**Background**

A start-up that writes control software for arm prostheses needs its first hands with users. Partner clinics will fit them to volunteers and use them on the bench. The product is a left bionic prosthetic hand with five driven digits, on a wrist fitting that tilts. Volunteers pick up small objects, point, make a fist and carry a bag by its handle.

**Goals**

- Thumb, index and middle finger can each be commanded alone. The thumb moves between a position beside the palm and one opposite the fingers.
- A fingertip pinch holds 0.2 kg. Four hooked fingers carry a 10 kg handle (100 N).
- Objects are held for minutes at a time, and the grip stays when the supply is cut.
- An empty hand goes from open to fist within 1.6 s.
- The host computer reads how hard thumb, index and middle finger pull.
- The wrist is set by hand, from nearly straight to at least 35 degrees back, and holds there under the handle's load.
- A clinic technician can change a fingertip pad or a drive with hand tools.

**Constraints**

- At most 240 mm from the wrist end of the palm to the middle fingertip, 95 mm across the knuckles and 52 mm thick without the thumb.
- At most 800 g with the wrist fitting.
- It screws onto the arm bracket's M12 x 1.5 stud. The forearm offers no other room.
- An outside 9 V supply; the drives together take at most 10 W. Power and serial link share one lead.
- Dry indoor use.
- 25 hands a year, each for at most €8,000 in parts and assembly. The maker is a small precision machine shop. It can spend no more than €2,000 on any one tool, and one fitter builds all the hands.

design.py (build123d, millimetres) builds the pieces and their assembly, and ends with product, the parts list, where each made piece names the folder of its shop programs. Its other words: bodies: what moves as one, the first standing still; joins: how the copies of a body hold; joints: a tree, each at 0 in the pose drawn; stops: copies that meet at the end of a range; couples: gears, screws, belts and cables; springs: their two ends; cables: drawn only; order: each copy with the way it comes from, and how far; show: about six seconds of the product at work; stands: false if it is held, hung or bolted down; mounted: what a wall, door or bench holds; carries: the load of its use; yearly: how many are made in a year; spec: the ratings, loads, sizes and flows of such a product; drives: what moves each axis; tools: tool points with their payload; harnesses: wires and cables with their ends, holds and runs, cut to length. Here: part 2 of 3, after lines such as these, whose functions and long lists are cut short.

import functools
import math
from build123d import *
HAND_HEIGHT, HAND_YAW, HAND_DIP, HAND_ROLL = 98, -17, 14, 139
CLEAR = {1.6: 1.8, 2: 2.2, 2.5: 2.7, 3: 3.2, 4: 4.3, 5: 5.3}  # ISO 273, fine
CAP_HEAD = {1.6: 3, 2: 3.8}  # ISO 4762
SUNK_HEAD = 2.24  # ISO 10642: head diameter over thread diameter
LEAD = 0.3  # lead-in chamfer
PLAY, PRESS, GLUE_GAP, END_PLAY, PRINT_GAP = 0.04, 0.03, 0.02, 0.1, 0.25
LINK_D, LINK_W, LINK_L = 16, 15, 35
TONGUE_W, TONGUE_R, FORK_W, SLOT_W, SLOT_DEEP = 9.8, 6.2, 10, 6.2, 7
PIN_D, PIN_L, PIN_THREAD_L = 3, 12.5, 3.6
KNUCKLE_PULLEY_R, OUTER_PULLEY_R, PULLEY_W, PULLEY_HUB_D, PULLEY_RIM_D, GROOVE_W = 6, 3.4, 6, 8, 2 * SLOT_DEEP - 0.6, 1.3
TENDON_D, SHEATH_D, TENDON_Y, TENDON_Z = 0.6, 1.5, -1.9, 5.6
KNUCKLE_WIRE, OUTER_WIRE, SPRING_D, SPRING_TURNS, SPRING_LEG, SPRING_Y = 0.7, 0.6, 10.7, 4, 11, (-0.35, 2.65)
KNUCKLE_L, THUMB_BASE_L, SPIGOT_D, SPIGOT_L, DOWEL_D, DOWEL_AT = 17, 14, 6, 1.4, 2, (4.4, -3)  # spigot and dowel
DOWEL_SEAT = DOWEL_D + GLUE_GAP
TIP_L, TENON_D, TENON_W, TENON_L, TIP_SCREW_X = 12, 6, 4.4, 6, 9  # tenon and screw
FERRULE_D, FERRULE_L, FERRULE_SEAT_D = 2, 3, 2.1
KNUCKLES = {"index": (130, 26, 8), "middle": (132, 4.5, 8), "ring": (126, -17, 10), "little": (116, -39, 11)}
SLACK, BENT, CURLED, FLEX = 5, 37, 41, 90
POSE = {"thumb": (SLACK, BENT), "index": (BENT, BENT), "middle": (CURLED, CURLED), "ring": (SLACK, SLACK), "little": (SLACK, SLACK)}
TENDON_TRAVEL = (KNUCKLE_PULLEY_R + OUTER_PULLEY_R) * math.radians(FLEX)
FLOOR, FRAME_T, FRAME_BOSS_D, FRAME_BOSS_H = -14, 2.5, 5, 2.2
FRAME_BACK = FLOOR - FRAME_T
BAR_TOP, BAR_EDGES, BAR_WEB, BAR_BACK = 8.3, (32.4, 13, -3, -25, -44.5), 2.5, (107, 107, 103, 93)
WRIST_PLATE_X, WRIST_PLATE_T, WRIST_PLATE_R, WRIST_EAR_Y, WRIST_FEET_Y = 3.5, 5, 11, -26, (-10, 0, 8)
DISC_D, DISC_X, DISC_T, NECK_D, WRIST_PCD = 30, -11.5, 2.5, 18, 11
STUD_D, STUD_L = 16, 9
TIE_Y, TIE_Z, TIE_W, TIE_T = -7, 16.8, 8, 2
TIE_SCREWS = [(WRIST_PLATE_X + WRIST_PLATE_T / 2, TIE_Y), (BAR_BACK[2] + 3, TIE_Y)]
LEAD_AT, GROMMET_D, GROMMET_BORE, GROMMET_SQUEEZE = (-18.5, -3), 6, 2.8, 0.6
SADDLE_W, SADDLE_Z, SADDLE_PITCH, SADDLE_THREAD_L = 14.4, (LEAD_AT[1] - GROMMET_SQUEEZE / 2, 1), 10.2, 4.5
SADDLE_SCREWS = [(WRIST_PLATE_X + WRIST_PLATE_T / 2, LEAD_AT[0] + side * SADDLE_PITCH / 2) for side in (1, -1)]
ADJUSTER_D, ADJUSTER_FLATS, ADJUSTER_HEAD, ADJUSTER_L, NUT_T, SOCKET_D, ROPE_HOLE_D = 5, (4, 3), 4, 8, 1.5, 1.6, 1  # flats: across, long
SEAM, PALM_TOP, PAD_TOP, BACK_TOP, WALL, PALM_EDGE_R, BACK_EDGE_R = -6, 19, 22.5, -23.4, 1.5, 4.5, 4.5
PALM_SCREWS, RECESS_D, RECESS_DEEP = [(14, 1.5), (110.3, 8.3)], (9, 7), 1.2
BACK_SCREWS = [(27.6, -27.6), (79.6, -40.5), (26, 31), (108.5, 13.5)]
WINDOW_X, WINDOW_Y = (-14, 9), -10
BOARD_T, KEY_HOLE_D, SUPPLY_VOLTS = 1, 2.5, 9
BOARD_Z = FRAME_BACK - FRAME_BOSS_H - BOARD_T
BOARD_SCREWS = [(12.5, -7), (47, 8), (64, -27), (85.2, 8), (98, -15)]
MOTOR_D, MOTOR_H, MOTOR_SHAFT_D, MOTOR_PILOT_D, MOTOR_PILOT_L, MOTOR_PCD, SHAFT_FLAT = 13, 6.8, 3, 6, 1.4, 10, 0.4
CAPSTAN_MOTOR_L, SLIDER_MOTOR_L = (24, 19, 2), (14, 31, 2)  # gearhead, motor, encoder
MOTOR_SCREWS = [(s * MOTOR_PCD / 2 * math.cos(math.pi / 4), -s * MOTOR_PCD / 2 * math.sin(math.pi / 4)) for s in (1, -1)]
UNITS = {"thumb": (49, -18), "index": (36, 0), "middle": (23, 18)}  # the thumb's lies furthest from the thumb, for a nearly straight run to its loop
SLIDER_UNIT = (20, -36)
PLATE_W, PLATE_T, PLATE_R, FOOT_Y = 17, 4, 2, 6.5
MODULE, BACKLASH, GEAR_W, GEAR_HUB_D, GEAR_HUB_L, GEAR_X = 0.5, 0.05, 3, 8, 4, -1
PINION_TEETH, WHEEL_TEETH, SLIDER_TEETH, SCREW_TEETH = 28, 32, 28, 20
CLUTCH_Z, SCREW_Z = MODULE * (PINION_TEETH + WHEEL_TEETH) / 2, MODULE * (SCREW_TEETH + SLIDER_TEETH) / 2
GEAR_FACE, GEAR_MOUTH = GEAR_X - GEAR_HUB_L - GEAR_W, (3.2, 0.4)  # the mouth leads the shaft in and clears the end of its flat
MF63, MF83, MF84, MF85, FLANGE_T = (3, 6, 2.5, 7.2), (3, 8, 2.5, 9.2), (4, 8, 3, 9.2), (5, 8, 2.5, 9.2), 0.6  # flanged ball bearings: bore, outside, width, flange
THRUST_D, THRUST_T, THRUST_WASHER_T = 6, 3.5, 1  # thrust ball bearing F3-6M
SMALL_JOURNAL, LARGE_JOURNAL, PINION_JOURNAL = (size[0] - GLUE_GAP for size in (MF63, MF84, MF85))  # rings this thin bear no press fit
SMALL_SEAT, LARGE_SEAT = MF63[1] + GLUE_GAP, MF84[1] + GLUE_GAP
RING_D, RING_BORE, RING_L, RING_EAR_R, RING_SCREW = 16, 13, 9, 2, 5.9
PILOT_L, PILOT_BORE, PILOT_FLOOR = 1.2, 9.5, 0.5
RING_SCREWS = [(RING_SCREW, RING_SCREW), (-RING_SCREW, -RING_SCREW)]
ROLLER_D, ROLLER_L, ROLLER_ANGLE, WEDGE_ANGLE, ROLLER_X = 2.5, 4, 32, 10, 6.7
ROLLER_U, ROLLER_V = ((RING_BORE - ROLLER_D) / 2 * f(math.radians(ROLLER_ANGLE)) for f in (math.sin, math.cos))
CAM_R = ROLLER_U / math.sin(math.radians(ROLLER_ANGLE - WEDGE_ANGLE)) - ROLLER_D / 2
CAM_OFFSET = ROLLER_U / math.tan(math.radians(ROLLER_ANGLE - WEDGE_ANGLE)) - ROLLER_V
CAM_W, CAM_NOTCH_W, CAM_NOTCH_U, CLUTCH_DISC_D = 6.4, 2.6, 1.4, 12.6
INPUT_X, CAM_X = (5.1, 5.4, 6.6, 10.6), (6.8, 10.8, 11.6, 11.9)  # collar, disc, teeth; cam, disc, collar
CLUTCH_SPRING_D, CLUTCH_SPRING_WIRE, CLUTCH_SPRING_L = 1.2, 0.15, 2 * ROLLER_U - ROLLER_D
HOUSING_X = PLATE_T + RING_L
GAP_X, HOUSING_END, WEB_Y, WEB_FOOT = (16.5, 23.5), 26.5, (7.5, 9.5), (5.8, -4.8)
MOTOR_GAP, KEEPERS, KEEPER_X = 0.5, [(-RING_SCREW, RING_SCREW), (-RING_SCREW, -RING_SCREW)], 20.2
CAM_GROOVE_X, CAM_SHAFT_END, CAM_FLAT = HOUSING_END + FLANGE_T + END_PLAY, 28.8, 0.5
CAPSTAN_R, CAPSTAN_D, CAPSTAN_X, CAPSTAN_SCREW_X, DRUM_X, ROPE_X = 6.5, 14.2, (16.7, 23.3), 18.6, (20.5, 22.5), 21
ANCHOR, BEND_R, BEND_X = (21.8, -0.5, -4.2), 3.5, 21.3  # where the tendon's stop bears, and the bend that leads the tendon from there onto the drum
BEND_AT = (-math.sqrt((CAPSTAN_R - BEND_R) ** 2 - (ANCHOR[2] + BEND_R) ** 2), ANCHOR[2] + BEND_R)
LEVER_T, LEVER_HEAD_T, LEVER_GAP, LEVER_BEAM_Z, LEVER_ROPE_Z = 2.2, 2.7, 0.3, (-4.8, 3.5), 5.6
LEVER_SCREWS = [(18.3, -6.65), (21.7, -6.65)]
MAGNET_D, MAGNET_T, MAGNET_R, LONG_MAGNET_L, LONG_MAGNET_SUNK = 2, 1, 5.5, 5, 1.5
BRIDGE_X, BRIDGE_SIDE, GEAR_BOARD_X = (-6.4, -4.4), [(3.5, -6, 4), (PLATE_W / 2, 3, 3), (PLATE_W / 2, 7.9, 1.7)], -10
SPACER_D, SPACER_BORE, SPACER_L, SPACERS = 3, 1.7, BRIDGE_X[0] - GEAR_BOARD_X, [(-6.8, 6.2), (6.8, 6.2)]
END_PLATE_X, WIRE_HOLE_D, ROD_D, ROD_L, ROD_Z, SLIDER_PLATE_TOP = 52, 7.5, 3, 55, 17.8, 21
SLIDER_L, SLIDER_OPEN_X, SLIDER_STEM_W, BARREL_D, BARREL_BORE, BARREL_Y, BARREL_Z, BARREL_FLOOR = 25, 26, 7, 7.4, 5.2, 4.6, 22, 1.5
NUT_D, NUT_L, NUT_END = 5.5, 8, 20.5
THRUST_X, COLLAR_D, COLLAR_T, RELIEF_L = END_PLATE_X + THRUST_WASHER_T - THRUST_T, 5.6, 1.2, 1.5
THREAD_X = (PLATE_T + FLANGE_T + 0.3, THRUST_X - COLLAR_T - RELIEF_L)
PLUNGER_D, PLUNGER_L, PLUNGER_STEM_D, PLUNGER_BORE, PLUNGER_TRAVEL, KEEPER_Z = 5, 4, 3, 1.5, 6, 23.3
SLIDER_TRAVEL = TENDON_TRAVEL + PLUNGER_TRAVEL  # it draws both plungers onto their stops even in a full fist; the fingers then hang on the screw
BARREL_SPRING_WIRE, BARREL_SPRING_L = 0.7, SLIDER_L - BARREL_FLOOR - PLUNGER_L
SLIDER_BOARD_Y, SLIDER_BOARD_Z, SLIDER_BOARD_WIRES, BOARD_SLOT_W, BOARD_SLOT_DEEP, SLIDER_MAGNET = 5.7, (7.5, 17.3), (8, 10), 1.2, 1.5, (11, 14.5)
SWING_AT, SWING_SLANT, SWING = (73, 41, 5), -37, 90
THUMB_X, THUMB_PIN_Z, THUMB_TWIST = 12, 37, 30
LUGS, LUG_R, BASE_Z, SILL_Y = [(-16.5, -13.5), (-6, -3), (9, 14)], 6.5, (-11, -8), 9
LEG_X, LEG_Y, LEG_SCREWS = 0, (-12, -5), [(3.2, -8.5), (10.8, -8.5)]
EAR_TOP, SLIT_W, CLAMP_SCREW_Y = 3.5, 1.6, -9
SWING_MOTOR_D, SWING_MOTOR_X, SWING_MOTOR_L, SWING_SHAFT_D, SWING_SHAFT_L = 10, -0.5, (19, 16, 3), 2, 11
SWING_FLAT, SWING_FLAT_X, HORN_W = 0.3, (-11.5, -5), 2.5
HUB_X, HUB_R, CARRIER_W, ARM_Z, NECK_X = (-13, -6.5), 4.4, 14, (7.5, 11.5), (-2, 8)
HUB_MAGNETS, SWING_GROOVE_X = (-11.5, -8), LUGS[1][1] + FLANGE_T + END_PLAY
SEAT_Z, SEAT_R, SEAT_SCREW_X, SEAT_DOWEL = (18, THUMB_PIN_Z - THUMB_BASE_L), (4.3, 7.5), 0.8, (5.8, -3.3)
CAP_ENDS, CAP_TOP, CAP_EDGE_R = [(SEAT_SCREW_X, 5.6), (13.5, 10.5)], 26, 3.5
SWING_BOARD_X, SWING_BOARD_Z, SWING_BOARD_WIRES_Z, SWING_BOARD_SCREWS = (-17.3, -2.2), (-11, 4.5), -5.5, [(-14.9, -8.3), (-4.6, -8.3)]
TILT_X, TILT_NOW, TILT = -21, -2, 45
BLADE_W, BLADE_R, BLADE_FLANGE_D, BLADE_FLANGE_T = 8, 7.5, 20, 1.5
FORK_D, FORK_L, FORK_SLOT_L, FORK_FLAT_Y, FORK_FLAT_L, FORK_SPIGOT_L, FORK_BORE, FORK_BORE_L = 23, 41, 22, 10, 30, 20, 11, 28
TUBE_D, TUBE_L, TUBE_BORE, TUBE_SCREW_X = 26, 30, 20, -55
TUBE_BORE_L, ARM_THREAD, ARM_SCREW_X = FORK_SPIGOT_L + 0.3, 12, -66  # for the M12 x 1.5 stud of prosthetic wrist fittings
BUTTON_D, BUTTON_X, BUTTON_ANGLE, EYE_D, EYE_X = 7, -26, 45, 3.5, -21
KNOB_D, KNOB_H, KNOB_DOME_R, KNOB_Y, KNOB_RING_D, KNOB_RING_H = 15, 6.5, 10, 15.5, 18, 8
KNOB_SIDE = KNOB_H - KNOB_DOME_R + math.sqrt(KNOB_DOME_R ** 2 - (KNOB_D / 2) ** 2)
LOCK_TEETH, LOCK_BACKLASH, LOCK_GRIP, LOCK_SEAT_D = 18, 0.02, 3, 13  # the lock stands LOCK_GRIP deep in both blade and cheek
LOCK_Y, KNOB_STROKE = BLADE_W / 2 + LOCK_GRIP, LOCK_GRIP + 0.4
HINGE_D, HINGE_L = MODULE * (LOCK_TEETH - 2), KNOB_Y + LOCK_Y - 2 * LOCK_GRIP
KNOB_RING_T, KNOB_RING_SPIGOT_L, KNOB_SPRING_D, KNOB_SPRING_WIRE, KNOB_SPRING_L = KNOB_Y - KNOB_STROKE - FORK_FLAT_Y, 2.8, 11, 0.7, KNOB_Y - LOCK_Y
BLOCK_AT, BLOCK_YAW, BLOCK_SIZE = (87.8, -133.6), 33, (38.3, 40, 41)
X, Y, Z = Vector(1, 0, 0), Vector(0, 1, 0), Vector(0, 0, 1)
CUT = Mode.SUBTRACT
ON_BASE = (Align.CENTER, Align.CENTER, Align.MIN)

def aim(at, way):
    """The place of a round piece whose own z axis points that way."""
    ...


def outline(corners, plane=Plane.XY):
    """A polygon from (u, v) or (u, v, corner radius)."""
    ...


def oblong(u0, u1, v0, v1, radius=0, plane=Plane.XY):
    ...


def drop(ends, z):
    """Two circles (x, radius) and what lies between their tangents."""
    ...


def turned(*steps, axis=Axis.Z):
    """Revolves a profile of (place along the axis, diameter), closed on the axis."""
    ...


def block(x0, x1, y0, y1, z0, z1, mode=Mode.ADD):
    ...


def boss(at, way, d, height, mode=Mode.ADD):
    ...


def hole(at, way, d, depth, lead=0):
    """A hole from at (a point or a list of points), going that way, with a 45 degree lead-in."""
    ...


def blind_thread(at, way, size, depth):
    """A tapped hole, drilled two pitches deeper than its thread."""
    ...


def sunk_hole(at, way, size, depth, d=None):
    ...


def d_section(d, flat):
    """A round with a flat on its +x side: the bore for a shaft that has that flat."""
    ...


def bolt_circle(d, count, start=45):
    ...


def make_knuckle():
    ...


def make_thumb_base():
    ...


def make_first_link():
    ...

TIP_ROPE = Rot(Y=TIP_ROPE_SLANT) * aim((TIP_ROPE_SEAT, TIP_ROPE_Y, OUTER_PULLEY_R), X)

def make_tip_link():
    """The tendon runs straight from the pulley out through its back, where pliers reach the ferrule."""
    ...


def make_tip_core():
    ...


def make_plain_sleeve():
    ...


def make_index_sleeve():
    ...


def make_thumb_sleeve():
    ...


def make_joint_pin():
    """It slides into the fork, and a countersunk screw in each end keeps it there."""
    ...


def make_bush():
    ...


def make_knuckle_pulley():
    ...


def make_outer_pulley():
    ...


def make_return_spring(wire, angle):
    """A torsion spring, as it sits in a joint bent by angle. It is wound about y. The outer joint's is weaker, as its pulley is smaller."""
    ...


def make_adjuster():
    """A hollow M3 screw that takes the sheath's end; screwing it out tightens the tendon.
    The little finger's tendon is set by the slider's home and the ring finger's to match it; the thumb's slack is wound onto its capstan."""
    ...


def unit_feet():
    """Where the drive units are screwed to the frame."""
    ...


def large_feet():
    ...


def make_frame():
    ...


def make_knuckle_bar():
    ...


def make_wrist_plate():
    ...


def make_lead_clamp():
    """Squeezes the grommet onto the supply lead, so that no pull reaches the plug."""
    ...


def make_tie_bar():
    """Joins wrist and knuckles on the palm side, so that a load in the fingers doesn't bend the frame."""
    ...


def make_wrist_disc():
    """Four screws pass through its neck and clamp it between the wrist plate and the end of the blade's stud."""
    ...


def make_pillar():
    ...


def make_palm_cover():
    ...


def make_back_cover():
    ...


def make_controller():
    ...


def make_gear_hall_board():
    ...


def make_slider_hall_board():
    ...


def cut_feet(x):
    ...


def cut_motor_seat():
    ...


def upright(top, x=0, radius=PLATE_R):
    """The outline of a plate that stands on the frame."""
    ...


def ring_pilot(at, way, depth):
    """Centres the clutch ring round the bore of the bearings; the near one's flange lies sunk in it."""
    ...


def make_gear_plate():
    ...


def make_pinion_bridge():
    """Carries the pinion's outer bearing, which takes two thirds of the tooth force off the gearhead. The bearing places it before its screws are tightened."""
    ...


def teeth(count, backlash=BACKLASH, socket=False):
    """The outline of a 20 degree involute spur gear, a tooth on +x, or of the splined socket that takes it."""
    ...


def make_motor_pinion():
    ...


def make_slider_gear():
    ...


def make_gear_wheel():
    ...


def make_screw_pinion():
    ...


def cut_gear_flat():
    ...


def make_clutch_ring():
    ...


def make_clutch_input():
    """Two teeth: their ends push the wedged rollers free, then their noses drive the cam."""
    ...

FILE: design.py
def make_clutch_cam(stock=0):
    """The output shaft. Load from the finger wedges two rollers between its lobes and the ring. stock: left on the lobes for grinding."""
    with BuildPart() as part:
        face, disc, collar, shaft = CAM_X
        d, groove = LARGE_JOURNAL, CAM_GROOVE_X  # groove for a DIN 6799 3.2 clip
        turned((disc, CLUTCH_DISC_D), (collar, CLUTCH_DISC_D), (collar, 5), (shaft, 5), (shaft, d), (groove, d), (groove, 3.2), (groove + 0.65, 3.2), (groove + 0.65, d), (CAM_SHAFT_END - LEAD, d), (CAM_SHAFT_END, d - 2 * LEAD), axis=Axis.X)
        with BuildSketch(Plane.YZ.offset(face)):
            Rectangle(CAM_W, RING_BORE)
            for side in (1, -1):
                with Locations((0, side * CAM_OFFSET)):
                    Circle(CAM_R + stock, mode=Mode.INTERSECT)
                with Locations((side * (CAM_NOTCH_U + CAM_W / 2), 0)):
                    SlotOverall(CAM_W, CAM_NOTCH_W, mode=CUT)
        extrude(amount=disc - face)
        block(GAP_X[0], CAM_SHAFT_END, -d, CAM_FLAT - MF84[0] / 2, -d, d, CUT)
    return part.part


def make_capstan():
    """The tendon is threaded in from the rim, and its pull seats its stop. It runs round a bend onto the drum, where one dead turn always stays.
    For a new tendon the motor turns the hole's mouth to the housing's open top."""
    with BuildPart() as part:
        root, (near, far), (y, z) = 2 * CAPSTAN_R - TENDON_D, DRUM_X, BEND_AT
        turned((CAPSTAN_X[0], CAPSTAN_D), (near, CAPSTAN_D), (near, root), (far, root), (far, CAPSTAN_D), (CAPSTAN_X[1], CAPSTAN_D), axis=Axis.X)
        extrude(Plane((CAPSTAN_X[0], 0, 0), x_dir=-Y, z_dir=X) * d_section(MF84[0], CAM_FLAT), CAPSTAN_X[1] - CAPSTAN_X[0], dir=X, mode=CUT)
        hole((CAPSTAN_X[0], 0, 0), X, MF84[0] - 2 * CAM_FLAT, 1, CAM_FLAT + LEAD)
        hole((CAPSTAN_SCREW_X, 0, 0), -Y, 2.5, CAPSTAN_D)
        radius, out = BEND_R - TENDON_D / 2 - 0.05, Vector(y, z).normalized()
        leaves = Vector(y, z) + out * radius
        with BuildSketch(Plane.YZ.offset(BEND_X)):
            with BuildLine():
                RadiusArc((y, z - radius), leaves, radius)
                Polyline(leaves, leaves + out.cross(Z) * CAPSTAN_R, (-CAPSTAN_D, 0), (y, -CAPSTAN_D), (y, z - radius))
            make_face()
        extrude(amount=CAPSTAN_X[1] - BEND_X, dir=X, mode=CUT)
        hole(ANCHOR, Y, FERRULE_SEAT_D, CAPSTAN_D)
        hole(ANCHOR, -Y, ROPE_HOLE_D - 0.2, CAPSTAN_D)
    return part.part


def make_capstan_housing():
    """Its web and two pins stand close over the capstan's rims and keep a slack tendon on the drum."""
    with BuildPart() as part:
        half = PLATE_W / 2
        extrude(outline([(-half, -half, PLATE_R), (WEB_Y[1], -half), (WEB_Y[1], half), (-half, half, PLATE_R)], Plane.YZ.offset(HOUSING_X)), HOUSING_END - HOUSING_X)
        ring_pilot((HOUSING_X, 0, 0), -X, HOUSING_END - HOUSING_X)
        hole((HOUSING_X, 0, -CLUTCH_Z), X, MOTOR_D + 2 * MOTOR_GAP, HOUSING_END - HOUSING_X)
        hole([(HOUSING_END, *at) for at in KEEPERS], -X, DOWEL_SEAT, HOUSING_END - GAP_X[1], LEAD)
        block(*GAP_X, -PLATE_W, WEB_FOOT[0], -PLATE_W, PLATE_W, CUT)
        block(*GAP_X, -PLATE_W, WEB_Y[0], WEB_FOOT[1], PLATE_W, CUT)
        for at in RING_SCREWS:
            hole((HOUSING_X, *at), X, 1.6, GAP_X[0] - HOUSING_X)
        for x, z in LEVER_SCREWS:
            hole((x, WEB_Y[1], z), -Y, 1.6, WEB_Y[1] - WEB_FOOT[0])
        hole((ROPE_X, WEB_Y[1], LEVER_ROPE_Z), -Y, 2, WEB_Y[1] - WEB_Y[0])
    return part.part


def make_force_cantilever():
    """The sheath bears on its head, so the beam bends with the tendon's pull."""
    with BuildPart() as part:
        y, half, (low, high) = WEB_Y[1], PLATE_W / 2, LEVER_BEAM_Z
        head = y + LEVER_GAP + LEVER_HEAD_T
        extrude(outline([(y, -half), (y + LEVER_T, -half), (y + LEVER_T, high), (head, high), (head, half), (y + LEVER_GAP, half), (y + LEVER_GAP, low), (y, low)], Plane.YZ.offset(GAP_X[0])), GAP_X[1] - GAP_X[0])
        for x, z in LEVER_SCREWS:
            hole((x, y, z), Y, CLEAR[1.6], LEVER_T)
        hole((ROPE_X, head, LEVER_ROPE_Z), -Y, SOCKET_D, 1.5)
        hole((ROPE_X, head, LEVER_ROPE_Z), -Y, ROPE_HOLE_D, LEVER_HEAD_T)
    return part.part


def tube(outside, inside, length):
    with BuildPart() as part:
        Cylinder(outside / 2, length, align=ON_BASE)
        hole((0, 0, 0), Z, inside, length)
    return part.part


def make_spacer():
    return tube(SPACER_D, SPACER_BORE, SPACER_L)


def make_clutch_spring():
    return tube(CLUTCH_SPRING_D, CLUTCH_SPRING_D - 2 * CLUTCH_SPRING_WIRE, CLUTCH_SPRING_L)


def make_differential_spring():
    return tube(PLUNGER_D, PLUNGER_D - 2 * BARREL_SPRING_WIRE, BARREL_SPRING_L)


def cut_guide_seats(face, way):
    """What both plates of the slider unit have on their inner face: seats for guide rod and Hall board."""
    hole((face, 0, ROD_Z), way, ROD_D + GLUE_GAP, PLATE_T, LEAD)
    with BuildSketch(Plane.YZ.offset(face), mode=Mode.PRIVATE) as slot:
        with Locations((SLIDER_BOARD_Y + BOARD_T / 2, sum(SLIDER_BOARD_Z) / 2)):
            SlotCenterToCenter(SLIDER_BOARD_Z[1] - SLIDER_BOARD_Z[0], BOARD_SLOT_W, rotation=90)
    extrude(slot.sketch, BOARD_SLOT_DEEP, dir=way, mode=CUT)


def make_screw_plate():
    with BuildPart() as part:
        extrude(upright(SLIDER_PLATE_TOP), PLATE_T)
        cut_motor_seat()
        hole((PLATE_T, 0, SCREW_Z), -X, SMALL_SEAT, PLATE_T, LEAD)
        cut_guide_seats(PLATE_T, -X)
        cut_feet(0)
    return part.part


def make_end_plate():
    """The sheaths press on its outer face and the screw's thrust bearing on its inner one."""
    with BuildPart() as part:
        extrude(upright(BARREL_Z + 3, END_PLATE_X, 3), PLATE_T)
        hole((END_PLATE_X, 0, SCREW_Z), X, THRUST_D + 0.5, THRUST_WASHER_T)
        hole((END_PLATE_X, 0, SCREW_Z), X, 4.3, PLATE_T)
        hole((END_PLATE_X + PLATE_T, 0, SCREW_Z), -X, SMALL_SEAT, 2, LEAD)
        cut_guide_seats(END_PLATE_X, X)
        cut_feet(END_PLATE_X)
        hole((END_PLATE_X, 0, 0), X, WIRE_HOLE_D, PLATE_T, LEAD)
        for side in (1, -1):
            hole((END_PLATE_X + PLATE_T, side * BARREL_Y, BARREL_Z), -X, SOCKET_D, 2.5)
            hole((END_PLATE_X, side * BARREL_Y, BARREL_Z), X, ROPE_HOLE_D, PLATE_T)
    return part.part


def make_lead_screw():
    """Thread and guide rod are run in with the clutches' grease (Isoflex LDS 18 Special A)."""
    with BuildPart() as part:
        d, (start, stop), collar, end = SMALL_JOURNAL, THREAD_X, THRUST_X - COLLAR_T, END_PLATE_X + PLATE_T + 1
        turned((GEAR_FACE, d - 2 * LEAD), (GEAR_FACE + LEAD, d), (start, d), (start, 4), (stop, 4), (stop, 3), (collar, 3), (collar, COLLAR_D), (THRUST_X, COLLAR_D), (THRUST_X, d),
               (end - LEAD, d), (end, d - 2 * LEAD), axis=Axis.X)
        cut_gear_flat()
    return part.part


def make_slider():
    with BuildPart() as part:
        stem, wide, low, top = SLIDER_STEM_W / 2, BARREL_Y + BARREL_D / 2, BARREL_Z - BARREL_D / 2, BARREL_Z + BARREL_D / 2
        half = [(stem, SCREW_Z - stem, 3), (stem, low, 0), (wide, low, 3), (wide, top, 3.6)]
        extrude(outline(half + [(-y, z, radius) for y, z, radius in half[::-1]], Plane.YZ), SLIDER_L)
        hole((0, 0, SCREW_Z), X, CLEAR[4], SLIDER_L)
        block(NUT_END, SLIDER_L, -stem, stem, 0, SCREW_Z + THRUST_D / 2 + 0.3, CUT)
        hole((NUT_END, 0, SCREW_Z), -X, NUT_D, NUT_L)
        hole((0, 0, ROD_Z), X, ROD_D + 0.2, SLIDER_L, LEAD)
        blind_thread((0, 0, KEEPER_Z), X, 2, 5.4)
        for side in (1, -1):
            hole((0, side * BARREL_Y, BARREL_Z), X, BARREL_BORE, SLIDER_L - BARREL_FLOOR)
            hole((0, side * BARREL_Y, BARREL_Z), X, ROPE_HOLE_D, SLIDER_L)
        hole((SLIDER_MAGNET[0], stem, SLIDER_MAGNET[1]), -Y, MAGNET_D + 0.1, MAGNET_T)
    return part.part


def make_slider_nut():
    with BuildPart() as part:
        turned((0, NUT_D - LEAD), (LEAD, NUT_D + PRESS), (NUT_L, NUT_D + PRESS))
        hole((0, 0, 0), Z, 4, NUT_L)
    return part.part


def make_plunger():
    """Takes the tendon's end. Its stem guides the spring and stops before the coils close."""
    with BuildPart() as part:
        end = SLIDER_L - BARREL_FLOOR - PLUNGER_TRAVEL
        turned((0, PLUNGER_D), (PLUNGER_L, PLUNGER_D), (PLUNGER_L, PLUNGER_STEM_D), (end - LEAD, PLUNGER_STEM_D), (end, PLUNGER_STEM_D - 2 * LEAD))
        hole((0, 0, 0), Z, FERRULE_D + 0.2, FERRULE_L + 0.2)
        hole((0, 0, 0), Z, PLUNGER_BORE, end)
    return part.part


# Thumb swing

def make_swing_bracket():
    """Two horns on the middle lug stop the carrier's arm. The fingers press the opposed thumb onto the upper one, so a grip doesn't load the gearhead."""
    with BuildPart() as part:
        foot, (clamp, end) = FLOOR - SWING_AT[2], LUGS[2]
        block(LUGS[0][0], end, -LUG_R, LUG_R, *BASE_Z)
        block(WINDOW_X[0] + 0.5, WINDOW_X[1] - 0.5, LUG_R, SILL_Y, *BASE_Z)
        block(LEG_X, end, *LEG_Y, foot, BASE_Z[1])
        block(clamp, end, *LEG_Y, BASE_Z[1], EAR_TOP)
        for x0, x1 in LUGS:
            block(x0, x1, -LUG_R, LUG_R, BASE_Z[1], 0)
            boss((x0, 0, 0), X, 2 * LUG_R, x1 - x0)
        upper = [(-LUG_R, 0), (-LUG_R, ARM_Z[0]), (HORN_W - LUG_R, ARM_Z[0]), (1, LUG_R - 0.3)]
        for horn in (upper, [(z, y) for y, z in upper]):
            extrude(outline(horn, Plane.YZ.offset(LUGS[1][0])), LUGS[1][1] - LUGS[1][0])
        block(*LUGS[1], 0, ARM_Z[0], BASE_Z[1], -LUG_R)
        hole((LUGS[0][0], 0, 0), X, LARGE_SEAT, LUGS[1][1] - LUGS[0][0], LEAD)
        hole((end, 0, 0), -X, SWING_MOTOR_D, end - clamp, LEAD)
        block(clamp, end, LEG_Y[0], 0, -SLIT_W / 2, SLIT_W / 2, CUT)
        hole(((clamp + end) / 2, CLAMP_SCREW_Y, EAR_TOP), -Z, CLEAR[2], EAR_TOP)
        blind_thread(((clamp + end) / 2, CLAMP_SCREW_Y, -SLIT_W / 2), -Z, 2, 4.5)
        for at in LEG_SCREWS:
            blind_thread((*at, foot), Z, 3, 6.5)
        for x, z in SWING_BOARD_SCREWS:
            blind_thread((x, -LUG_R, z), Y, 1.6, 3.6)
    return part.part


def make_swing_shaft():
    """Extends the gearmotor's shaft and takes the thumb's load into two bearings."""
    with BuildPart() as part:
        d, head, groove, end = LARGE_JOURNAL, LUGS[0][0] - FLANGE_T, SWING_GROOVE_X, SWING_MOTOR_X - 0.4  # groove for a DIN 6799 3.2 clip
        turned((head - 0.8, 5), (head, 5), (head, d), (groove, d), (groove, 3.2), (groove + 0.65, 3.2), (groove + 0.65, d), (end - LEAD, d), (end, d - 2 * LEAD), axis=Axis.X)
        extrude(Plane.YZ.offset(SWING_FLAT_X[0]) * d_section(SWING_SHAFT_D, SWING_FLAT), SWING_FLAT_X[1] - SWING_FLAT_X[0], dir=X, mode=CUT)
        for x, way in zip(SWING_FLAT_X, (-X, X)):
            hole((x, 0, 0), way, SWING_SHAFT_D + 0.1, SWING_SHAFT_L)
        hole((sum(HUB_X) / 2, 0, 0), Y, CLEAR[2], d)
    return part.part


def make_thumb_carrier():
    with BuildPart() as part:
        half, (low, high) = CARRIER_W / 2, ARM_Z
        with BuildSketch(Plane.YZ.offset(HUB_X[0])):
            Circle(HUB_R)
            side = [(HUB_R, 0), (HUB_R, 3.5, 5), (half, low), (half, SEAT_Z[0])]
            add(outline(side + [(-y, *rest) for y, *rest in side[::-1]]))
        extrude(amount=NECK_X[1] - HUB_X[0])
        block(HUB_X[1], NECK_X[1], -CARRIER_W, CARRIER_W, -CARRIER_W, low, CUT)
        block(HUB_X[0], NECK_X[0], -CARRIER_W, CARRIER_W, high, SEAT_Z[0], CUT)
        hole((HUB_X[0], 0, 0), X, MF84[0], HUB_X[1] - HUB_X[0], LEAD)
        hole((sum(HUB_X) / 2, 0, 0), Y, 2, HUB_R)
        for x, way in zip(HUB_MAGNETS, (Y, Z)):
            hole(Vector(x, 0, 0) - way * HUB_R, way, MAGNET_D + 0.1, MAGNET_T + 0.1)
        blind_thread((SEAT_SCREW_X, 0, SEAT_Z[0]), -Z, 3, 6)
        hole((*SEAT_DOWEL, SEAT_Z[0]), -Z, DOWEL_SEAT, 4, LEAD)
    return part.part


THUMB_ON_SEAT = Pos(THUMB_X, 0, THUMB_PIN_Z) * Rot(Z=THUMB_TWIST) * Plane((0, 0, 0), x_dir=Z, z_dir=X).location


def make_thumb_seat():
    with BuildPart() as part:
        low, top = SEAT_Z
        extrude(drop([(SEAT_SCREW_X, SEAT_R[0]), (THUMB_X, SEAT_R[1])], low), top - low)
        sunk_hole((THUMB_X, 0, low), Z, 3, top - low)
        hole((THUMB_X, 0, top), -Z, SPIGOT_D, SPIGOT_L + 0.2, LEAD)
        sunk_hole((SEAT_SCREW_X, 0, top), -Z, 3, top - low)
        for at in ((*SEAT_DOWEL, top), (THUMB_ON_SEAT * Pos(-THUMB_BASE_L, *DOWEL_AT)).position):
            hole(at, -Z, DOWEL_D + 0.1, top - low)
    return part.part


def make_thumb_cap():
    """The mound at the thumb's root."""
    with BuildPart() as part:
        low, top = SEAT_Z
        extrude(drop(CAP_ENDS, low), CAP_TOP - low)
        fillet(part.edges().group_by(Axis.Z)[-1], CAP_EDGE_R)
        extrude(drop([(SEAT_SCREW_X, SEAT_R[0] + PRINT_GAP), (THUMB_X, SEAT_R[1] + PRINT_GAP)], low), top - low, mode=CUT)
        hole((THUMB_X, 0, top), Z, LINK_D + 2 * PRINT_GAP, CAP_TOP)
        hole((SEAT_SCREW_X, 0, top), Z, 3, CAP_TOP)
    return part.part


# Tilt adapter

def lock_splines(turn=0):
    """The lock's teeth slide in them, and the knob's shank turns on their crests."""
    return Rot(Y=turn) * (Plane.XZ * teeth(LOCK_TEETH, 0, socket=True))


def make_tilt_blade():
    with BuildPart() as part:
        disc = DISC_X - TILT_X
        back, face, end, stud = disc - BLADE_FLANGE_T, disc - END_PLAY, disc + STUD_L, STUD_D - PLAY
        turned((back, BLADE_FLANGE_D), (face, BLADE_FLANGE_D), (face, stud), (end - LEAD, stud), (end, stud - 2 * LEAD), axis=Axis.X)
        with BuildSketch(Plane.XZ):
            Circle(BLADE_R)
            add(oblong(0, back, -BLADE_R, BLADE_R))
        extrude(amount=(BLADE_W - PLAY) / 2, both=True)
        extrude(lock_splines(TILT_NOW), FORK_D, both=True, mode=CUT)
        blind_thread([(end, *at) for at in bolt_circle(WRIST_PCD, 4)], -X, 3, 6)
    return part.part


BUTTON_WAY = Y.rotate(Axis.X, -BUTTON_ANGLE)


def make_tilt_fork():
    with BuildPart() as part:
        end, spigot, nose = -FORK_L - FORK_SPIGOT_L, TUBE_BORE - PLAY, BLADE_R * math.sqrt(2)
        turned((end, spigot - 1), (end + 0.5, spigot), (-FORK_L, spigot), (-FORK_L, FORK_D), (BLADE_R + 1, FORK_D), axis=Axis.X)
        extrude(outline([(nose, 0, BLADE_R), (nose - FORK_D, FORK_D), (end, FORK_D), (end, -FORK_D), (nose - FORK_D, -FORK_D)], Plane.XZ), FORK_D, both=True, mode=Mode.INTERSECT)
        block(-FORK_SLOT_L, FORK_D, -BLADE_W / 2, BLADE_W / 2, -FORK_D, FORK_D, CUT)
        for side in (1, -1):
            block(-FORK_FLAT_L, FORK_D, side * FORK_FLAT_Y, side * FORK_D, -FORK_D, FORK_D, CUT)
            hole((0, side * FORK_FLAT_Y, 0), -side * Y, LOCK_SEAT_D, FORK_FLAT_Y - LOCK_Y)
        extrude(lock_splines(), FORK_D, both=True, mode=CUT)
        hole((EYE_X, FORK_FLAT_Y, 0), -Y, EYE_D, 3)
        hole((end, 0, 0), X, FORK_BORE, FORK_BORE_L)
        hole((TUBE_SCREW_X, 0, 0), Y, 4, FORK_D)
        hole(X * BUTTON_X + BUTTON_WAY * FORK_D / 2, -BUTTON_WAY, BUTTON_D, 3)
    return part.part


def make_adapter_tube():
    """It screws onto the arm's stud, and a set screw locks its roll."""
    with BuildPart() as part:
        turned((-FORK_L - TUBE_L, TUBE_D - 1), (-FORK_L - TUBE_L + 0.5, TUBE_D), (-FORK_L - 5, TUBE_D), (-FORK_L, FORK_D + 0.6), axis=Axis.X)
        hole((-FORK_L, 0, 0), -X, TUBE_BORE, TUBE_BORE_L)
        hole((-FORK_L, 0, 0), -X, ARM_THREAD, TUBE_L)
        hole((ARM_SCREW_X, 0, 0), -Y, 4, TUBE_D)
        hole((TUBE_SCREW_X, 0, 0), Y, CLEAR[4], TUBE_D)
        hole((TUBE_SCREW_X, TUBE_D / 2, 0), -Y, 8, 1.5)
    return part.part


def make_adapter_button():
    with BuildPart() as part:
        turned((0, BUTTON_D - 0.5), (0.5, BUTTON_D - PLAY), (4.2, BUTTON_D - PLAY), (5, BUTTON_D - 1.6))
    return part.part


def make_knob():
    """Its shank is the hinge pin. Pressed in, it pushes the lock out of the blade; its spring draws the lock back in at every 20 degrees."""
    with BuildPart() as part:
        d = HINGE_D - PLAY
        turned((-HINGE_L, d - 2 * LEAD), (LEAD - HINGE_L, d), (0, d), (0, KNOB_D), (KNOB_SIDE, KNOB_D))
        with BuildSketch(Plane.XZ):
            with Locations((0, KNOB_H - KNOB_DOME_R)):
                Circle(KNOB_DOME_R)
            add(oblong(0, KNOB_D, KNOB_SIDE, 2 * KNOB_H), mode=Mode.INTERSECT)
        revolve(axis=Axis.Z)
        blind_thread((0, 0, -HINGE_L), Z, 5, 7.5)
    return part.part


def make_tilt_lock():
    with BuildPart() as part:
        extrude(teeth(LOCK_TEETH, LOCK_BACKLASH), 2 * LOCK_GRIP, dir=Z)
        hole((0, 0, 0), Z, CLEAR[5], 2 * LOCK_GRIP)
    return part.part


def make_knob_spring():
    return tube(KNOB_SPRING_D, KNOB_SPRING_D - 2 * KNOB_SPRING_WIRE, KNOB_SPRING_L)


def make_knob_ring():
    """Guards the knob against a chance touch, and ends its stroke."""
    with BuildPart() as part:
        end, spigot = -KNOB_RING_SPIGOT_L, LOCK_SEAT_D + PRESS
        turned((end, spigot - 2 * LEAD), (end + LEAD, spigot), (0, spigot), (0, KNOB_RING_D), (KNOB_RING_H - 0.5, KNOB_RING_D), (KNOB_RING_H, KNOB_RING_D - 1))
        hole((0, 0, end), Z, KNOB_SPRING_D + 0.4, KNOB_RING_H)
        hole((0, 0, KNOB_RING_T), Z, KNOB_D + 0.5, KNOB_RING_H)
    return part.part


def test_block():
    with BuildPart() as part:
        wide, deep, high = BLOCK_SIZE
        for x in (0, wide - 4):
            extrude(oblong(0, deep, 0, high, 2.5, Plane.YZ.offset(x)), 4)
        fillet(part.edges().filter_by(Plane.YZ), 1.2)
        block(2, wide - 2, 1, deep - 1, 0.5, 5)
        block(2, wide - 10, 1, deep - 1, 10, high - 3)
        for y0, y1 in ((3, 12), (14, deep - 3)):
            extrude(oblong(6, wide - 12, y0, y1, 1.5, Plane.XY.offset(12)), high, mode=CUT)
        block(wide - 4, wide, 4, 9, 15, 20, CUT)
    return part.part


# Bought parts

def cut_socket(top, across, depth):
    with BuildSketch(Plane.XY.offset(top), mode=Mode.PRIVATE) as key:
        RegularPolygon(across / 2, 6, major_radius=False)
    extrude(key.sketch, -depth, mode=CUT)


def cap_screw(size, length):
    """ISO 4762"""
    with BuildPart() as part:
        head = {**CAP_HEAD, 3: 5.5}[size]
        turned((-length, 0.76 * size), (0.12 * size - length, size), (0, size), (0, head), (size, head))
        cut_socket(size, 0.8 * size, 0.55 * size)
    return part.part


def sunk_screw(size, length):
    """ISO 10642"""
    with BuildPart() as part:
        turned((-length, 0.8 * size), (0.1 * size - length, size), (-(SUNK_HEAD - 1) * size / 2, size), (0, SUNK_HEAD * size))
        cut_socket(0, 0.65 * size, 0.44 * size)
    return part.part


def round_head_screw(size, length, head, high, point=0.12):
    """ISO 7380, ISO 7045 and tapping screws"""
    with BuildPart() as part:
        turned((-length, size * (1 - point)), (point * size - length, size), (0, size), (0, head), (0.4 * high, head), (high, 0.6 * head))
        cut_socket(high, 0.6 * size, 0.55 * high)
    return part.part


def set_screw(size, length):
    """ISO 4026"""
    with BuildPart() as part:
        turned((-length, 0.76 * size), (0.12 * size - length, size), (0, size))
        cut_socket(0, 0.45 * size, 0.39 * length)
    return part.part


def dowel(d, length):
    """ISO 2338 pins, rollers and disc magnets"""
    with BuildPart() as part:
        turned((0, 0.8 * d), (0.1 * d, d), (length - 0.1 * d, d), (length, 0.8 * d))
    return part.part


def thin_nut():
    """ISO 4035 M3"""
    with BuildPart() as part:
        with BuildSketch():
            RegularPolygon(5.5 / 2, 6, major_radius=False)
            Circle(1.5, mode=CUT)
        extrude(amount=NUT_T)
    return part.part


def e_clip(groove, outside, thick):
    """DIN 6799, open toward +x"""
    with BuildPart() as part:
        with BuildSketch():
            Circle(outside / 2)
            Circle(groove / 2, mode=CUT)
            add(outline([(0, 0.35 * groove), (0, -0.35 * groove), (outside / 2, -0.55 * groove), (outside / 2, 0.55 * groove)]), mode=CUT)
        extrude(amount=thick)
    return part.part


def bearing(bore, outside, width, flange):
    """Inner and outer ring of a flanged ball bearing; the flange lies on z = 0, the rest goes into its seat below."""
    split = bore + 0.35 * (outside - bore)
    with BuildPart() as inner:
        turned((FLANGE_T - width, split), (FLANGE_T, split))
        hole((0, 0, FLANGE_T), -Z, bore, width)
    with BuildPart() as outer:
        turned((FLANGE_T - width, outside), (0, outside), (0, flange), (FLANGE_T, flange))
        hole((0, 0, FLANGE_T), -Z, split + 0.06, width)
    return inner.part, outer.part


def thrust_bearing():
    """Shaft washer, and housing washer with the balls in their cage. The shaft's shoulder is at z = 0."""
    with BuildPart() as fixed:
        back = THRUST_T - THRUST_WASHER_T
        turned((THRUST_WASHER_T + 0.03, THRUST_D - 0.2), (back, THRUST_D - 0.2), (back, THRUST_D), (THRUST_T, THRUST_D))
        hole((0, 0, 0), Z, MF63[0] + 0.2, THRUST_T)
    return tube(THRUST_D, MF63[0], THRUST_WASHER_T), fixed.part


def gearmotor(d, lengths, shaft_d, shaft_l, flat, flange):
    """Case and output shaft of a gearhead, motor and encoder. The face is at x = 0, and the shaft points to -x."""
    head, motor, end = lengths[0], sum(lengths[:2]), sum(lengths)
    with BuildPart() as case:
        turned((0, d), (head - 0.2, d), (head, d - 0.4), (head + 0.2, d), (motor, d), (motor, d - 0.6), (end, d - 0.6), axis=Axis.X)
        if flange:
            boss((0, 0, 0), -X, MOTOR_PILOT_D - 0.02, MOTOR_PILOT_L)
            for at in MOTOR_SCREWS:
                hole((0, *at), X, 2, 3.5)
        hole((3, 0, 0), -X, shaft_d + PLAY, 6)
    with BuildPart() as shaft:
        turned((-shaft_l, shaft_d - 0.4), (0.2 - shaft_l, shaft_d), (3, shaft_d), axis=Axis.X)
        block(-shaft_l, 6.7 - shaft_l, -2, 2, shaft_d / 2 - flat, 2, CUT)
    return case.part, shaft.part


def strain_gauge():
    with BuildPart() as part:
        block(GAP_X[0] + 0.7, GAP_X[1] - 0.7, WEB_Y[1] + LEVER_T, WEB_Y[1] + LEVER_T + 0.2, LEVER_BEAM_Z[0] + 0.3, LEVER_BEAM_Z[1] - 0.5)
    return part.part


def grommet():
    with BuildPart() as part:
        front = WRIST_PLATE_X + WRIST_PLATE_T
        turned((-4, 4.6), (-1, GROMMET_D), (WRIST_PLATE_X - 1.2, GROMMET_D), (WRIST_PLATE_X - 1.2, 8), (WRIST_PLATE_X, 8), (WRIST_PLATE_X, GROMMET_D), (front, GROMMET_D), (front, 7), (front + 1.2, 5.6), axis=Axis.X)
        hole((-4, 0, 0), X, GROMMET_BORE, 20)
    return part.part


def screw_cap(d):
    with BuildPart() as part:
        turned((0, d), (0.5, d), (0.8, d - 1.5))
    return part.part


def plate_grommet():
    with BuildPart() as part:
        lip = WIRE_HOLE_D + 1
        turned((-0.4, lip), (0, lip), (0, WIRE_HOLE_D), (PLATE_T, WIRE_HOLE_D), (PLATE_T, lip), (PLATE_T + 0.8, lip))
        hole((0, 0, -1), Z, WIRE_HOLE_D - 1.5, 2 * PLATE_T)
    return part.part


# Places

HAND = Pos(0, 0, HAND_HEIGHT) * Rot(Z=HAND_YAW) * Rot(Y=HAND_DIP) * Rot(X=HAND_ROLL)
BLADE = HAND * Pos(TILT_X, 0, 0)
ADAPTER = BLADE * Rot(Y=TILT_NOW)
PIVOT = HAND * Pos(*SWING_AT) * Rot(Z=SWING_SLANT)
BASES = [PIVOT * THUMB_ON_SEAT, *(HAND * Pos(*at) for at in KNUCKLES.values())]
FIRSTS = [base * Rot(Y=-angles[0]) for base, angles in zip(BASES, POSE.values())]
OUTERS = [first * Pos(LINK_L, 0, 0) for first in FIRSTS]
TIPS = [outer * Rot(Y=-angles[1]) for outer, angles in zip(OUTERS, POSE.values())]
TONGUES, FORKS = BASES + OUTERS, FIRSTS + TIPS

JOINT_SPRINGS = [(wire, angles[k]) for k, wire in enumerate((KNUCKLE_WIRE, OUTER_WIRE)) for angles in POSE.values()]
PULLED = {digit: math.radians(a * KNUCKLE_PULLEY_R + b * OUTER_PULLEY_R) for digit, (a, b) in POSE.items()}
DRIVES = [HAND * Pos(*at, FLOOR + MOTOR_H) for at in (*UNITS.values(), SLIDER_UNIT)]
WINCHES, SCREW_UNIT = DRIVES[:3], DRIVES[3]
CLUTCHES = [unit * Pos(0, 0, CLUTCH_Z) for unit in WINCHES]
WOUND = [math.degrees((PULLED[digit] - TENDON_TRAVEL / 2) / CAPSTAN_R) for digit in UNITS]
ROTORS = [clutch * Rot(X=angle) for clutch, angle in zip(CLUTCHES, WOUND)]
MOTOR_SHAFTS = [*(unit * Rot(X=(180 - angle * WHEEL_TEETH) / PINION_TEETH) for unit, angle in zip(WINCHES, WOUND)), SCREW_UNIT * Rot(X=90 + 180 / SLIDER_TEETH)]
SCREW = SCREW_UNIT * Pos(0, 0, SCREW_Z)
SLIDER_NOW = SLIDER_TRAVEL * POSE["ring"][0] / FLEX
SLIDER = SCREW_UNIT * Pos(SLIDER_OPEN_X - SLIDER_NOW, 0, 0)
HUB_IN, HUB_OUT = Plane((GEAR_FACE, 0, 0), x_dir=Z, z_dir=X).location, Plane((GEAR_X, 0, 0), x_dir=Z, z_dir=-X).location
PINIONS, WHEELS = [place * HUB_OUT for place in MOTOR_SHAFTS[:3]], [place * HUB_OUT for place in ROTORS]  # teeth next to the bearings
SLIDER_WHEEL, SCREW_PINION = MOTOR_SHAFTS[3] * HUB_IN, SCREW * HUB_IN
ADJUSTER_SEATS = [HAND * Plane((back, y + TENDON_Y, z + TENDON_Z), x_dir=Y, z_dir=-X).location for back, (x, y, z) in zip(BAR_BACK, KNUCKLES.values())]
ADJUSTERS = [seat * Pos(0, 0, NUT_T + 1.2) for seat in ADJUSTER_SEATS]
SMALL_BEARINGS = [SCREW * aim((x + PLATE_T, 0, 0), X) for x in (0, END_PLATE_X)]
INPUT_BEARINGS = [clutch * aim(*seat) for clutch in CLUTCHES for seat in (((0, 0, 0), -X), ((PLATE_T + PILOT_FLOOR, 0, 0), X))]
PINION_BEARINGS = [unit * aim((BRIDGE_X[0], 0, 0), -X) for unit in WINCHES]
THRUST_BEARING = SCREW * aim((THRUST_X, 0, 0), X)
LARGE_BEARINGS = [*(clutch * aim(*seat) for clutch in CLUTCHES for seat in (((HOUSING_X - PILOT_FLOOR, 0, 0), -X), ((HOUSING_END, 0, 0), X))), PIVOT * aim((LUGS[0][0], 0, 0), -X), PIVOT * aim((LUGS[1][1], 0, 0), X)]
TEST_BLOCK = Pos(*BLOCK_AT) * Rot(Z=BLOCK_YAW)
SIDES = (1, -1)

if __name__ == "__main__":
    knuckle, first_link, tip_link, tip_core, plain_sleeve = make_knuckle(), make_first_link(), make_tip_link(), make_tip_core(), make_plain_sleeve()
    joint_pin, bush, knuckle_pulley, outer_pulley, adjuster = make_joint_pin(), make_bush(), make_knuckle_pulley(), make_outer_pulley(), make_adjuster()
    coils = {spring: make_return_spring(*spring) for spring in set(JOINT_SPRINGS)}
    pinion_bridge, (pinion_inner, pinion_outer) = make_pinion_bridge(), bearing(*MF85)
    gear_plate, motor_pinion, gear_wheel, spacer, gear_hall_board = make_gear_plate(), make_motor_pinion(), make_gear_wheel(), make_spacer(), make_gear_hall_board()
    clutch_ring, clutch_input, clutch_cam = make_clutch_ring(), make_clutch_input(), make_clutch_cam()
    capstan, capstan_housing, force_lever, plunger = make_capstan(), make_capstan_housing(), make_force_cantilever(), make_plunger()
    clutch_spring, barrel_spring = make_clutch_spring(), make_differential_spring()
    capstan_motor, capstan_motor_shaft = gearmotor(MOTOR_D, CAPSTAN_MOTOR_L, MOTOR_SHAFT_D, PLATE_T - GEAR_FACE, SHAFT_FLAT, True)
    slider_motor, slider_motor_shaft = gearmotor(MOTOR_D, SLIDER_MOTOR_L, MOTOR_SHAFT_D, PLATE_T - GEAR_FACE, SHAFT_FLAT, True)
    swing_motor, swing_motor_shaft = gearmotor(SWING_MOTOR_D, SWING_MOTOR_L, SWING_SHAFT_D, SWING_SHAFT_L, SWING_FLAT, False)
    (small_inner, small_outer), (input_inner, input_outer), (large_inner, large_outer), (thrust_inner, thrust_outer) = bearing(*MF63), bearing(*MF83), bearing(*MF84), thrust_bearing()
    shaft_clip, ferrule, nut, gauge = e_clip(3.2, 7, 0.6), tube(FERRULE_D, TENDON_D, FERRULE_L), thin_nut(), strain_gauge()
    pin, roller, magnet, long_magnet = dowel(DOWEL_D, 6), dowel(ROLLER_D, ROLLER_L), dowel(MAGNET_D, MAGNET_T), dowel(MAGNET_D, LONG_MAGNET_L)
    m2x4, m2x6, m2x8, m3x6, m3x8, m3x10, m3x12 = sunk_screw(2, 4), sunk_screw(2, 6), sunk_screw(2, 8), sunk_screw(3, 6), sunk_screw(3, 8), sunk_screw(3, 10), sunk_screw(3, 12)
    m16x4, m16x5, m16x14, clamp_screw, wrist_screw = cap_screw(1.6, 4), cap_screw(1.6, 5), cap_screw(1.6, 14), cap_screw(2, 8), cap_screw(3, 16)
    board_screw, tip_screw, grub, capstan_grub = round_head_screw(2, 5, 4, 1.6), round_head_screw(2.2, 16, 4.2, 1.8, 0.8), set_screw(2, 3), set_screw(2.5, 5)
    assembly = Compound(children=[
        ADAPTER * make_adapter_tube(),  # Adapter tube-1
        ADAPTER * make_tilt_fork(),  # Tilt fork-1
        ADAPTER * aim((TUBE_SCREW_X, TUBE_D / 2 - 1.5, 0), Y) * round_head_screw(4, 6, 7.6, 2.2),  # Tube screw-1
        ADAPTER * aim((ARM_SCREW_X, -ARM_THREAD / 2 - 6, 0), -Y) * set_screw(4, 6),  # Arm screw-1
        ADAPTER * aim(X * BUTTON_X + BUTTON_WAY * (FORK_D / 2 - 3), BUTTON_WAY) * make_adapter_button(),  # Adapter button-1
        ADAPTER * aim((0, FORK_FLAT_Y, 0), Y) * make_knob_ring(),  # Knob ring-1
        ADAPTER * aim((0, LOCK_Y, 0), Y) * make_knob_spring(),  # Knob spring-1
        ADAPTER * aim((0, KNOB_Y, 0), Y) * make_knob(),  # Knob-1
        ADAPTER * Plane((0, -LOCK_Y, 0), x_dir=X, z_dir=Y).location * make_tilt_lock(),  # Tilt lock-1
        ADAPTER * aim((0, -LOCK_Y, 0), -Y) * round_head_screw(5, 12, 9.5, 2.75),  # Tilt screw-1
        BLADE * make_tilt_blade(),  # Tilt blade-1
        HAND * make_wrist_disc(),  # Wrist disc-1
        HAND * make_wrist_plate(),  # Wrist plate-1
        *[HAND * aim((WRIST_PLATE_X + WRIST_PLATE_T, *at), X) * wrist_screw for at in bolt_circle(WRIST_PCD, 4)],  # Wrist screw
        HAND * Pos(0, *LEAD_AT) * grommet(),  # Grommet-1
        HAND * make_lead_clamp(),  # Lead clamp-1
        *[HAND * Pos(*at, SADDLE_Z[1]) * clamp_screw for at in SADDLE_SCREWS],  # Lead clamp screw
        HAND * make_frame(),  # Frame-1
        HAND * make_knuckle_bar(),  # Knuckle bar-1
        HAND * Pos(*PALM_SCREWS[0]) * make_pillar(),  # Pillar-1
        HAND * make_tie_bar(),  # Tie bar-1
        *[HAND * Pos(*at, TIE_Z + TIE_T) * m3x6 for at in TIE_SCREWS],  # Tie screw
        *[HAND * aim((*at, FRAME_BACK), -Z) * m2x6 for at in unit_feet()],  # Unit screw
        *[HAND * aim((*at, FRAME_BACK), -Z) * m3x8 for at in large_feet()],  # Frame screw
        HAND * Pos(0, 0, BOARD_Z) * make_controller(),  # Controller-1
        *[HAND * aim((*at, BOARD_Z), -Z) * board_screw for at in BOARD_SCREWS],  # Controller screw
        HAND * make_palm_cover(),  # Palm cover-1
        HAND * make_back_cover(),  # Back cover-1
        *[HAND * Pos(*at, PAD_TOP - RECESS_DEEP) * m2x8 for at in PALM_SCREWS],  # Palm screw
        HAND * Pos(*PALM_SCREWS[0], PAD_TOP - RECESS_DEEP) * screw_cap(RECESS_D[0] - 1.5),  # Large screw cap-1
        HAND * Pos(*PALM_SCREWS[1], PAD_TOP - RECESS_DEEP) * screw_cap(RECESS_D[1] - 1.5),  # Small screw cap-1
        *[HAND * aim((*at, BACK_TOP), -Z) * m2x8 for at in BACK_SCREWS],  # Back screw
        BASES[0] * make_thumb_base(),  # Thumb base-1
        *[place * knuckle for place in BASES[1:]],  # Knuckle
        *[HAND * aim((back, y, z), -X) * m3x12 for back, (x, y, z) in zip(BAR_BACK, KNUCKLES.values())],  # Knuckle screw
        *[place * aim((3.5 - length, *DOWEL_AT), -X) * pin for place, length in zip(BASES, [THUMB_BASE_L] + 4 * [KNUCKLE_L])],  # Dowel
        *[place * first_link for place in FIRSTS],  # First link
        *[place * tip_link for place in TIPS],  # Tip link
        *[place * tip_core for place in TIPS],  # Tip core
        TIPS[0] * make_thumb_sleeve(),  # Thumb sleeve-1
        TIPS[1] * make_index_sleeve(),  # Index sleeve-1
        *[place * plain_sleeve for place in TIPS[2:]],  # Plain sleeve
        *[place * aim((TIP_SCREW_X, 0, 0), -X) * tip_screw for place in TIPS],  # Tip screw
        *[place * TIP_ROPE * ferrule for place in TIPS],  # Ferrule
        *[place * aim((0, side * TONGUE_W / 2, 0), -side * Y) * bush for place in TONGUES for side in SIDES],  # Bush
        *[place * aim((0, 0, 0), Y) * knuckle_pulley for place in BASES],  # Knuckle pulley
        *[place * aim((0, 0, 0), Y) * outer_pulley for place in OUTERS],  # Outer pulley
        *[place * coils[spring] for place, spring in zip(TONGUES, JOINT_SPRINGS) if spring == (KNUCKLE_WIRE, SLACK)],  # Return spring
        *[place * coils[spring] for place, spring in zip(TONGUES, JOINT_SPRINGS) if spring == (KNUCKLE_WIRE, BENT)],  # Flexed return spring
        *[place * coils[spring] for place, spring in zip(TONGUES, JOINT_SPRINGS) if spring == (KNUCKLE_WIRE, CURLED)],  # Middle return spring
        *[place * coils[spring] for place, spring in zip(TONGUES, JOINT_SPRINGS) if spring == (OUTER_WIRE, SLACK)],  # Outer spring
        *[place * coils[spring] for place, spring in zip(TONGUES, JOINT_SPRINGS) if spring == (OUTER_WIRE, BENT)],  # Flexed outer spring
        *[place * coils[spring] for place, spring in zip(TONGUES, JOINT_SPRINGS) if spring == (OUTER_WIRE, CURLED)],  # Middle outer spring
        *[place * aim((0, -PIN_L / 2, 0), Y) * joint_pin for place in FORKS],  # Joint pin
        *[place * aim((0, side * LINK_W / 2, 0), side * Y) * m2x4 for place in FORKS for side in SIDES],  # Joint screw
        *[place * adjuster for place in ADJUSTERS],  # Adjuster
        *[place * nut for place in ADJUSTER_SEATS],  # Lock nut
        *[place * gear_plate for place in WINCHES],  # Gear plate
        *[place * Pos(PLATE_T, 0, 0) * capstan_motor for place in WINCHES],  # Capstan motor
        *[place * Pos(PLATE_T, 0, 0) * capstan_motor_shaft for place in MOTOR_SHAFTS[:3]],  # Capstan motor shaft
        *[place * aim((0, *at), -X) * m2x6 for place in DRIVES for at in MOTOR_SCREWS],  # Motor screw
        *[place * motor_pinion for place in PINIONS],  # Motor pinion
        *[place * pinion_bridge for place in WINCHES],  # Pinion bridge
        *[place * pinion_inner for place in PINION_BEARINGS],  # Pinion bearing inner
        *[place * pinion_outer for place in PINION_BEARINGS],  # Pinion bearing outer
        *[place * gear_wheel for place in WHEELS],  # Gear wheel
        SLIDER_WHEEL * make_slider_gear(),  # Slider gear-1
        *[place * aim((MOTOR_SHAFT_D / 2 - SHAFT_FLAT + 3, 0, GEAR_W + GEAR_HUB_L / 2), X) * grub for place in (*WHEELS, SLIDER_WHEEL, SCREW_PINION)],  # Set screw
        *[place * Pos(-MAGNET_R, 0, GEAR_W - LONG_MAGNET_SUNK) * long_magnet for place in WHEELS],  # Long magnet
        *[place * input_inner for place in INPUT_BEARINGS],  # Input bearing inner
        *[place * input_outer for place in INPUT_BEARINGS],  # Input bearing outer
        *[place * small_inner for place in SMALL_BEARINGS],  # Small bearing inner
        *[place * small_outer for place in SMALL_BEARINGS],  # Small bearing outer
        *[place * large_inner for place in LARGE_BEARINGS],  # Large bearing inner
        *[place * large_outer for place in LARGE_BEARINGS],  # Large bearing outer
        *[place * clutch_ring for place in CLUTCHES],  # Clutch ring
        *[place * clutch_input for place in ROTORS],  # Clutch input
        *[place * clutch_cam for place in ROTORS],  # Clutch cam
        *[place * aim((ROLLER_X, u * ROLLER_U, v * ROLLER_V), X) * roller for place in ROTORS for v in SIDES for u in SIDES],  # Roller
        *[place * aim((ROLLER_X + ROLLER_L / 2, -CLUTCH_SPRING_L / 2, v * ROLLER_V), Y) * clutch_spring for place in ROTORS for v in SIDES],  # Clutch spring
        *[place * capstan_housing for place in CLUTCHES],  # Capstan housing
        *[place * aim((1.8, *at), -X) * m16x14 for place in CLUTCHES for at in RING_SCREWS],  # Ring screw
        *[place * capstan for place in ROTORS],  # Capstan
        *[place * aim((CAPSTAN_SCREW_X, CAM_FLAT - MF84[0] / 2 - 5, 0), -Y) * capstan_grub for place in ROTORS],  # Capstan screw
        *[place * aim(ANCHOR, Y) * ferrule for place in ROTORS],  # Ferrule
        *[place * aim((KEEPER_X, *at), X) * pin for place in CLUTCHES for at in KEEPERS],  # Keeper pin
        *[place * Plane((CAM_GROOVE_X + 0.02, 0, 0), x_dir=-Z, z_dir=X).location * shaft_clip for place in CLUTCHES],  # Shaft clip
        *[place * force_lever for place in CLUTCHES],  # Force cantilever
        *[place * gauge for place in CLUTCHES],  # Strain gauge
        *[place * aim((x, WEB_Y[1] + LEVER_T, z), Y) * m16x5 for place in CLUTCHES for x, z in LEVER_SCREWS],  # Cantilever screw
        *[place * aim((BRIDGE_X[0], *at), -X) * spacer for place in WINCHES for at in SPACERS],  # Spacer
        *[place * Plane.YZ.offset(GEAR_BOARD_X - BOARD_T).location * gear_hall_board for place in WINCHES],  # Gear Hall board
        *[place * aim((GEAR_BOARD_X - BOARD_T, *at), -X) * m16x14 for place in WINCHES for at in SPACERS],  # Spacer screw
        SCREW_UNIT * make_screw_plate(),  # Screw plate-1
        SCREW_UNIT * make_end_plate(),  # End plate-1
        SCREW_UNIT * aim((END_PLATE_X, 0, 0), X) * plate_grommet(),  # Plate grommet-1
        SCREW_UNIT * Pos(PLATE_T, 0, 0) * slider_motor,  # Slider motor-1
        MOTOR_SHAFTS[3] * Pos(PLATE_T, 0, 0) * slider_motor_shaft,  # Slider motor shaft-1
        SCREW * make_lead_screw(),  # Lead screw-1
        SCREW_PINION * make_screw_pinion(),  # Screw pinion-1
        THRUST_BEARING * thrust_inner,  # Thrust bearing inner-1
        THRUST_BEARING * thrust_outer,  # Thrust bearing outer-1
        SCREW_UNIT * aim(((END_PLATE_X + PLATE_T - ROD_L) / 2, 0, ROD_Z), X) * dowel(ROD_D, ROD_L),  # Guide rod-1
        SLIDER * make_slider(),  # Slider-1
        SLIDER * aim((NUT_END - NUT_L, 0, SCREW_Z), X) * make_slider_nut(),  # Slider nut-1
        *[SLIDER * aim((PLUNGER_L, side * BARREL_Y, BARREL_Z), X) * barrel_spring for side in SIDES],  # Differential spring
        *[SLIDER * aim((0, side * BARREL_Y, BARREL_Z), X) * plunger for side in SIDES],  # Plunger
        *[SLIDER * aim((0.2, side * BARREL_Y, BARREL_Z), X) * ferrule for side in SIDES],  # Ferrule
        SLIDER * aim((0, 0, KEEPER_Z), -X) * tube(6, 2.2, 0.5),  # Keeper washer-1
        SLIDER * aim((-0.5, 0, KEEPER_Z), -X) * board_screw,  # Keeper screw-1
        SLIDER * aim((SLIDER_MAGNET[0], SLIDER_STEM_W / 2, SLIDER_MAGNET[1]), -Y) * magnet,  # Magnet-1
        SCREW_UNIT * Plane.XZ.offset(-SLIDER_BOARD_Y - BOARD_T).location * make_slider_hall_board(),  # Slider Hall board-1
        PIVOT * make_swing_bracket(),  # Swing bracket-1
        PIVOT * Pos(SWING_MOTOR_X, 0, 0) * swing_motor,  # Swing motor-1
        PIVOT * Pos(SWING_MOTOR_X, 0, 0) * Rot(X=-90) * swing_motor_shaft,  # Swing motor shaft-1
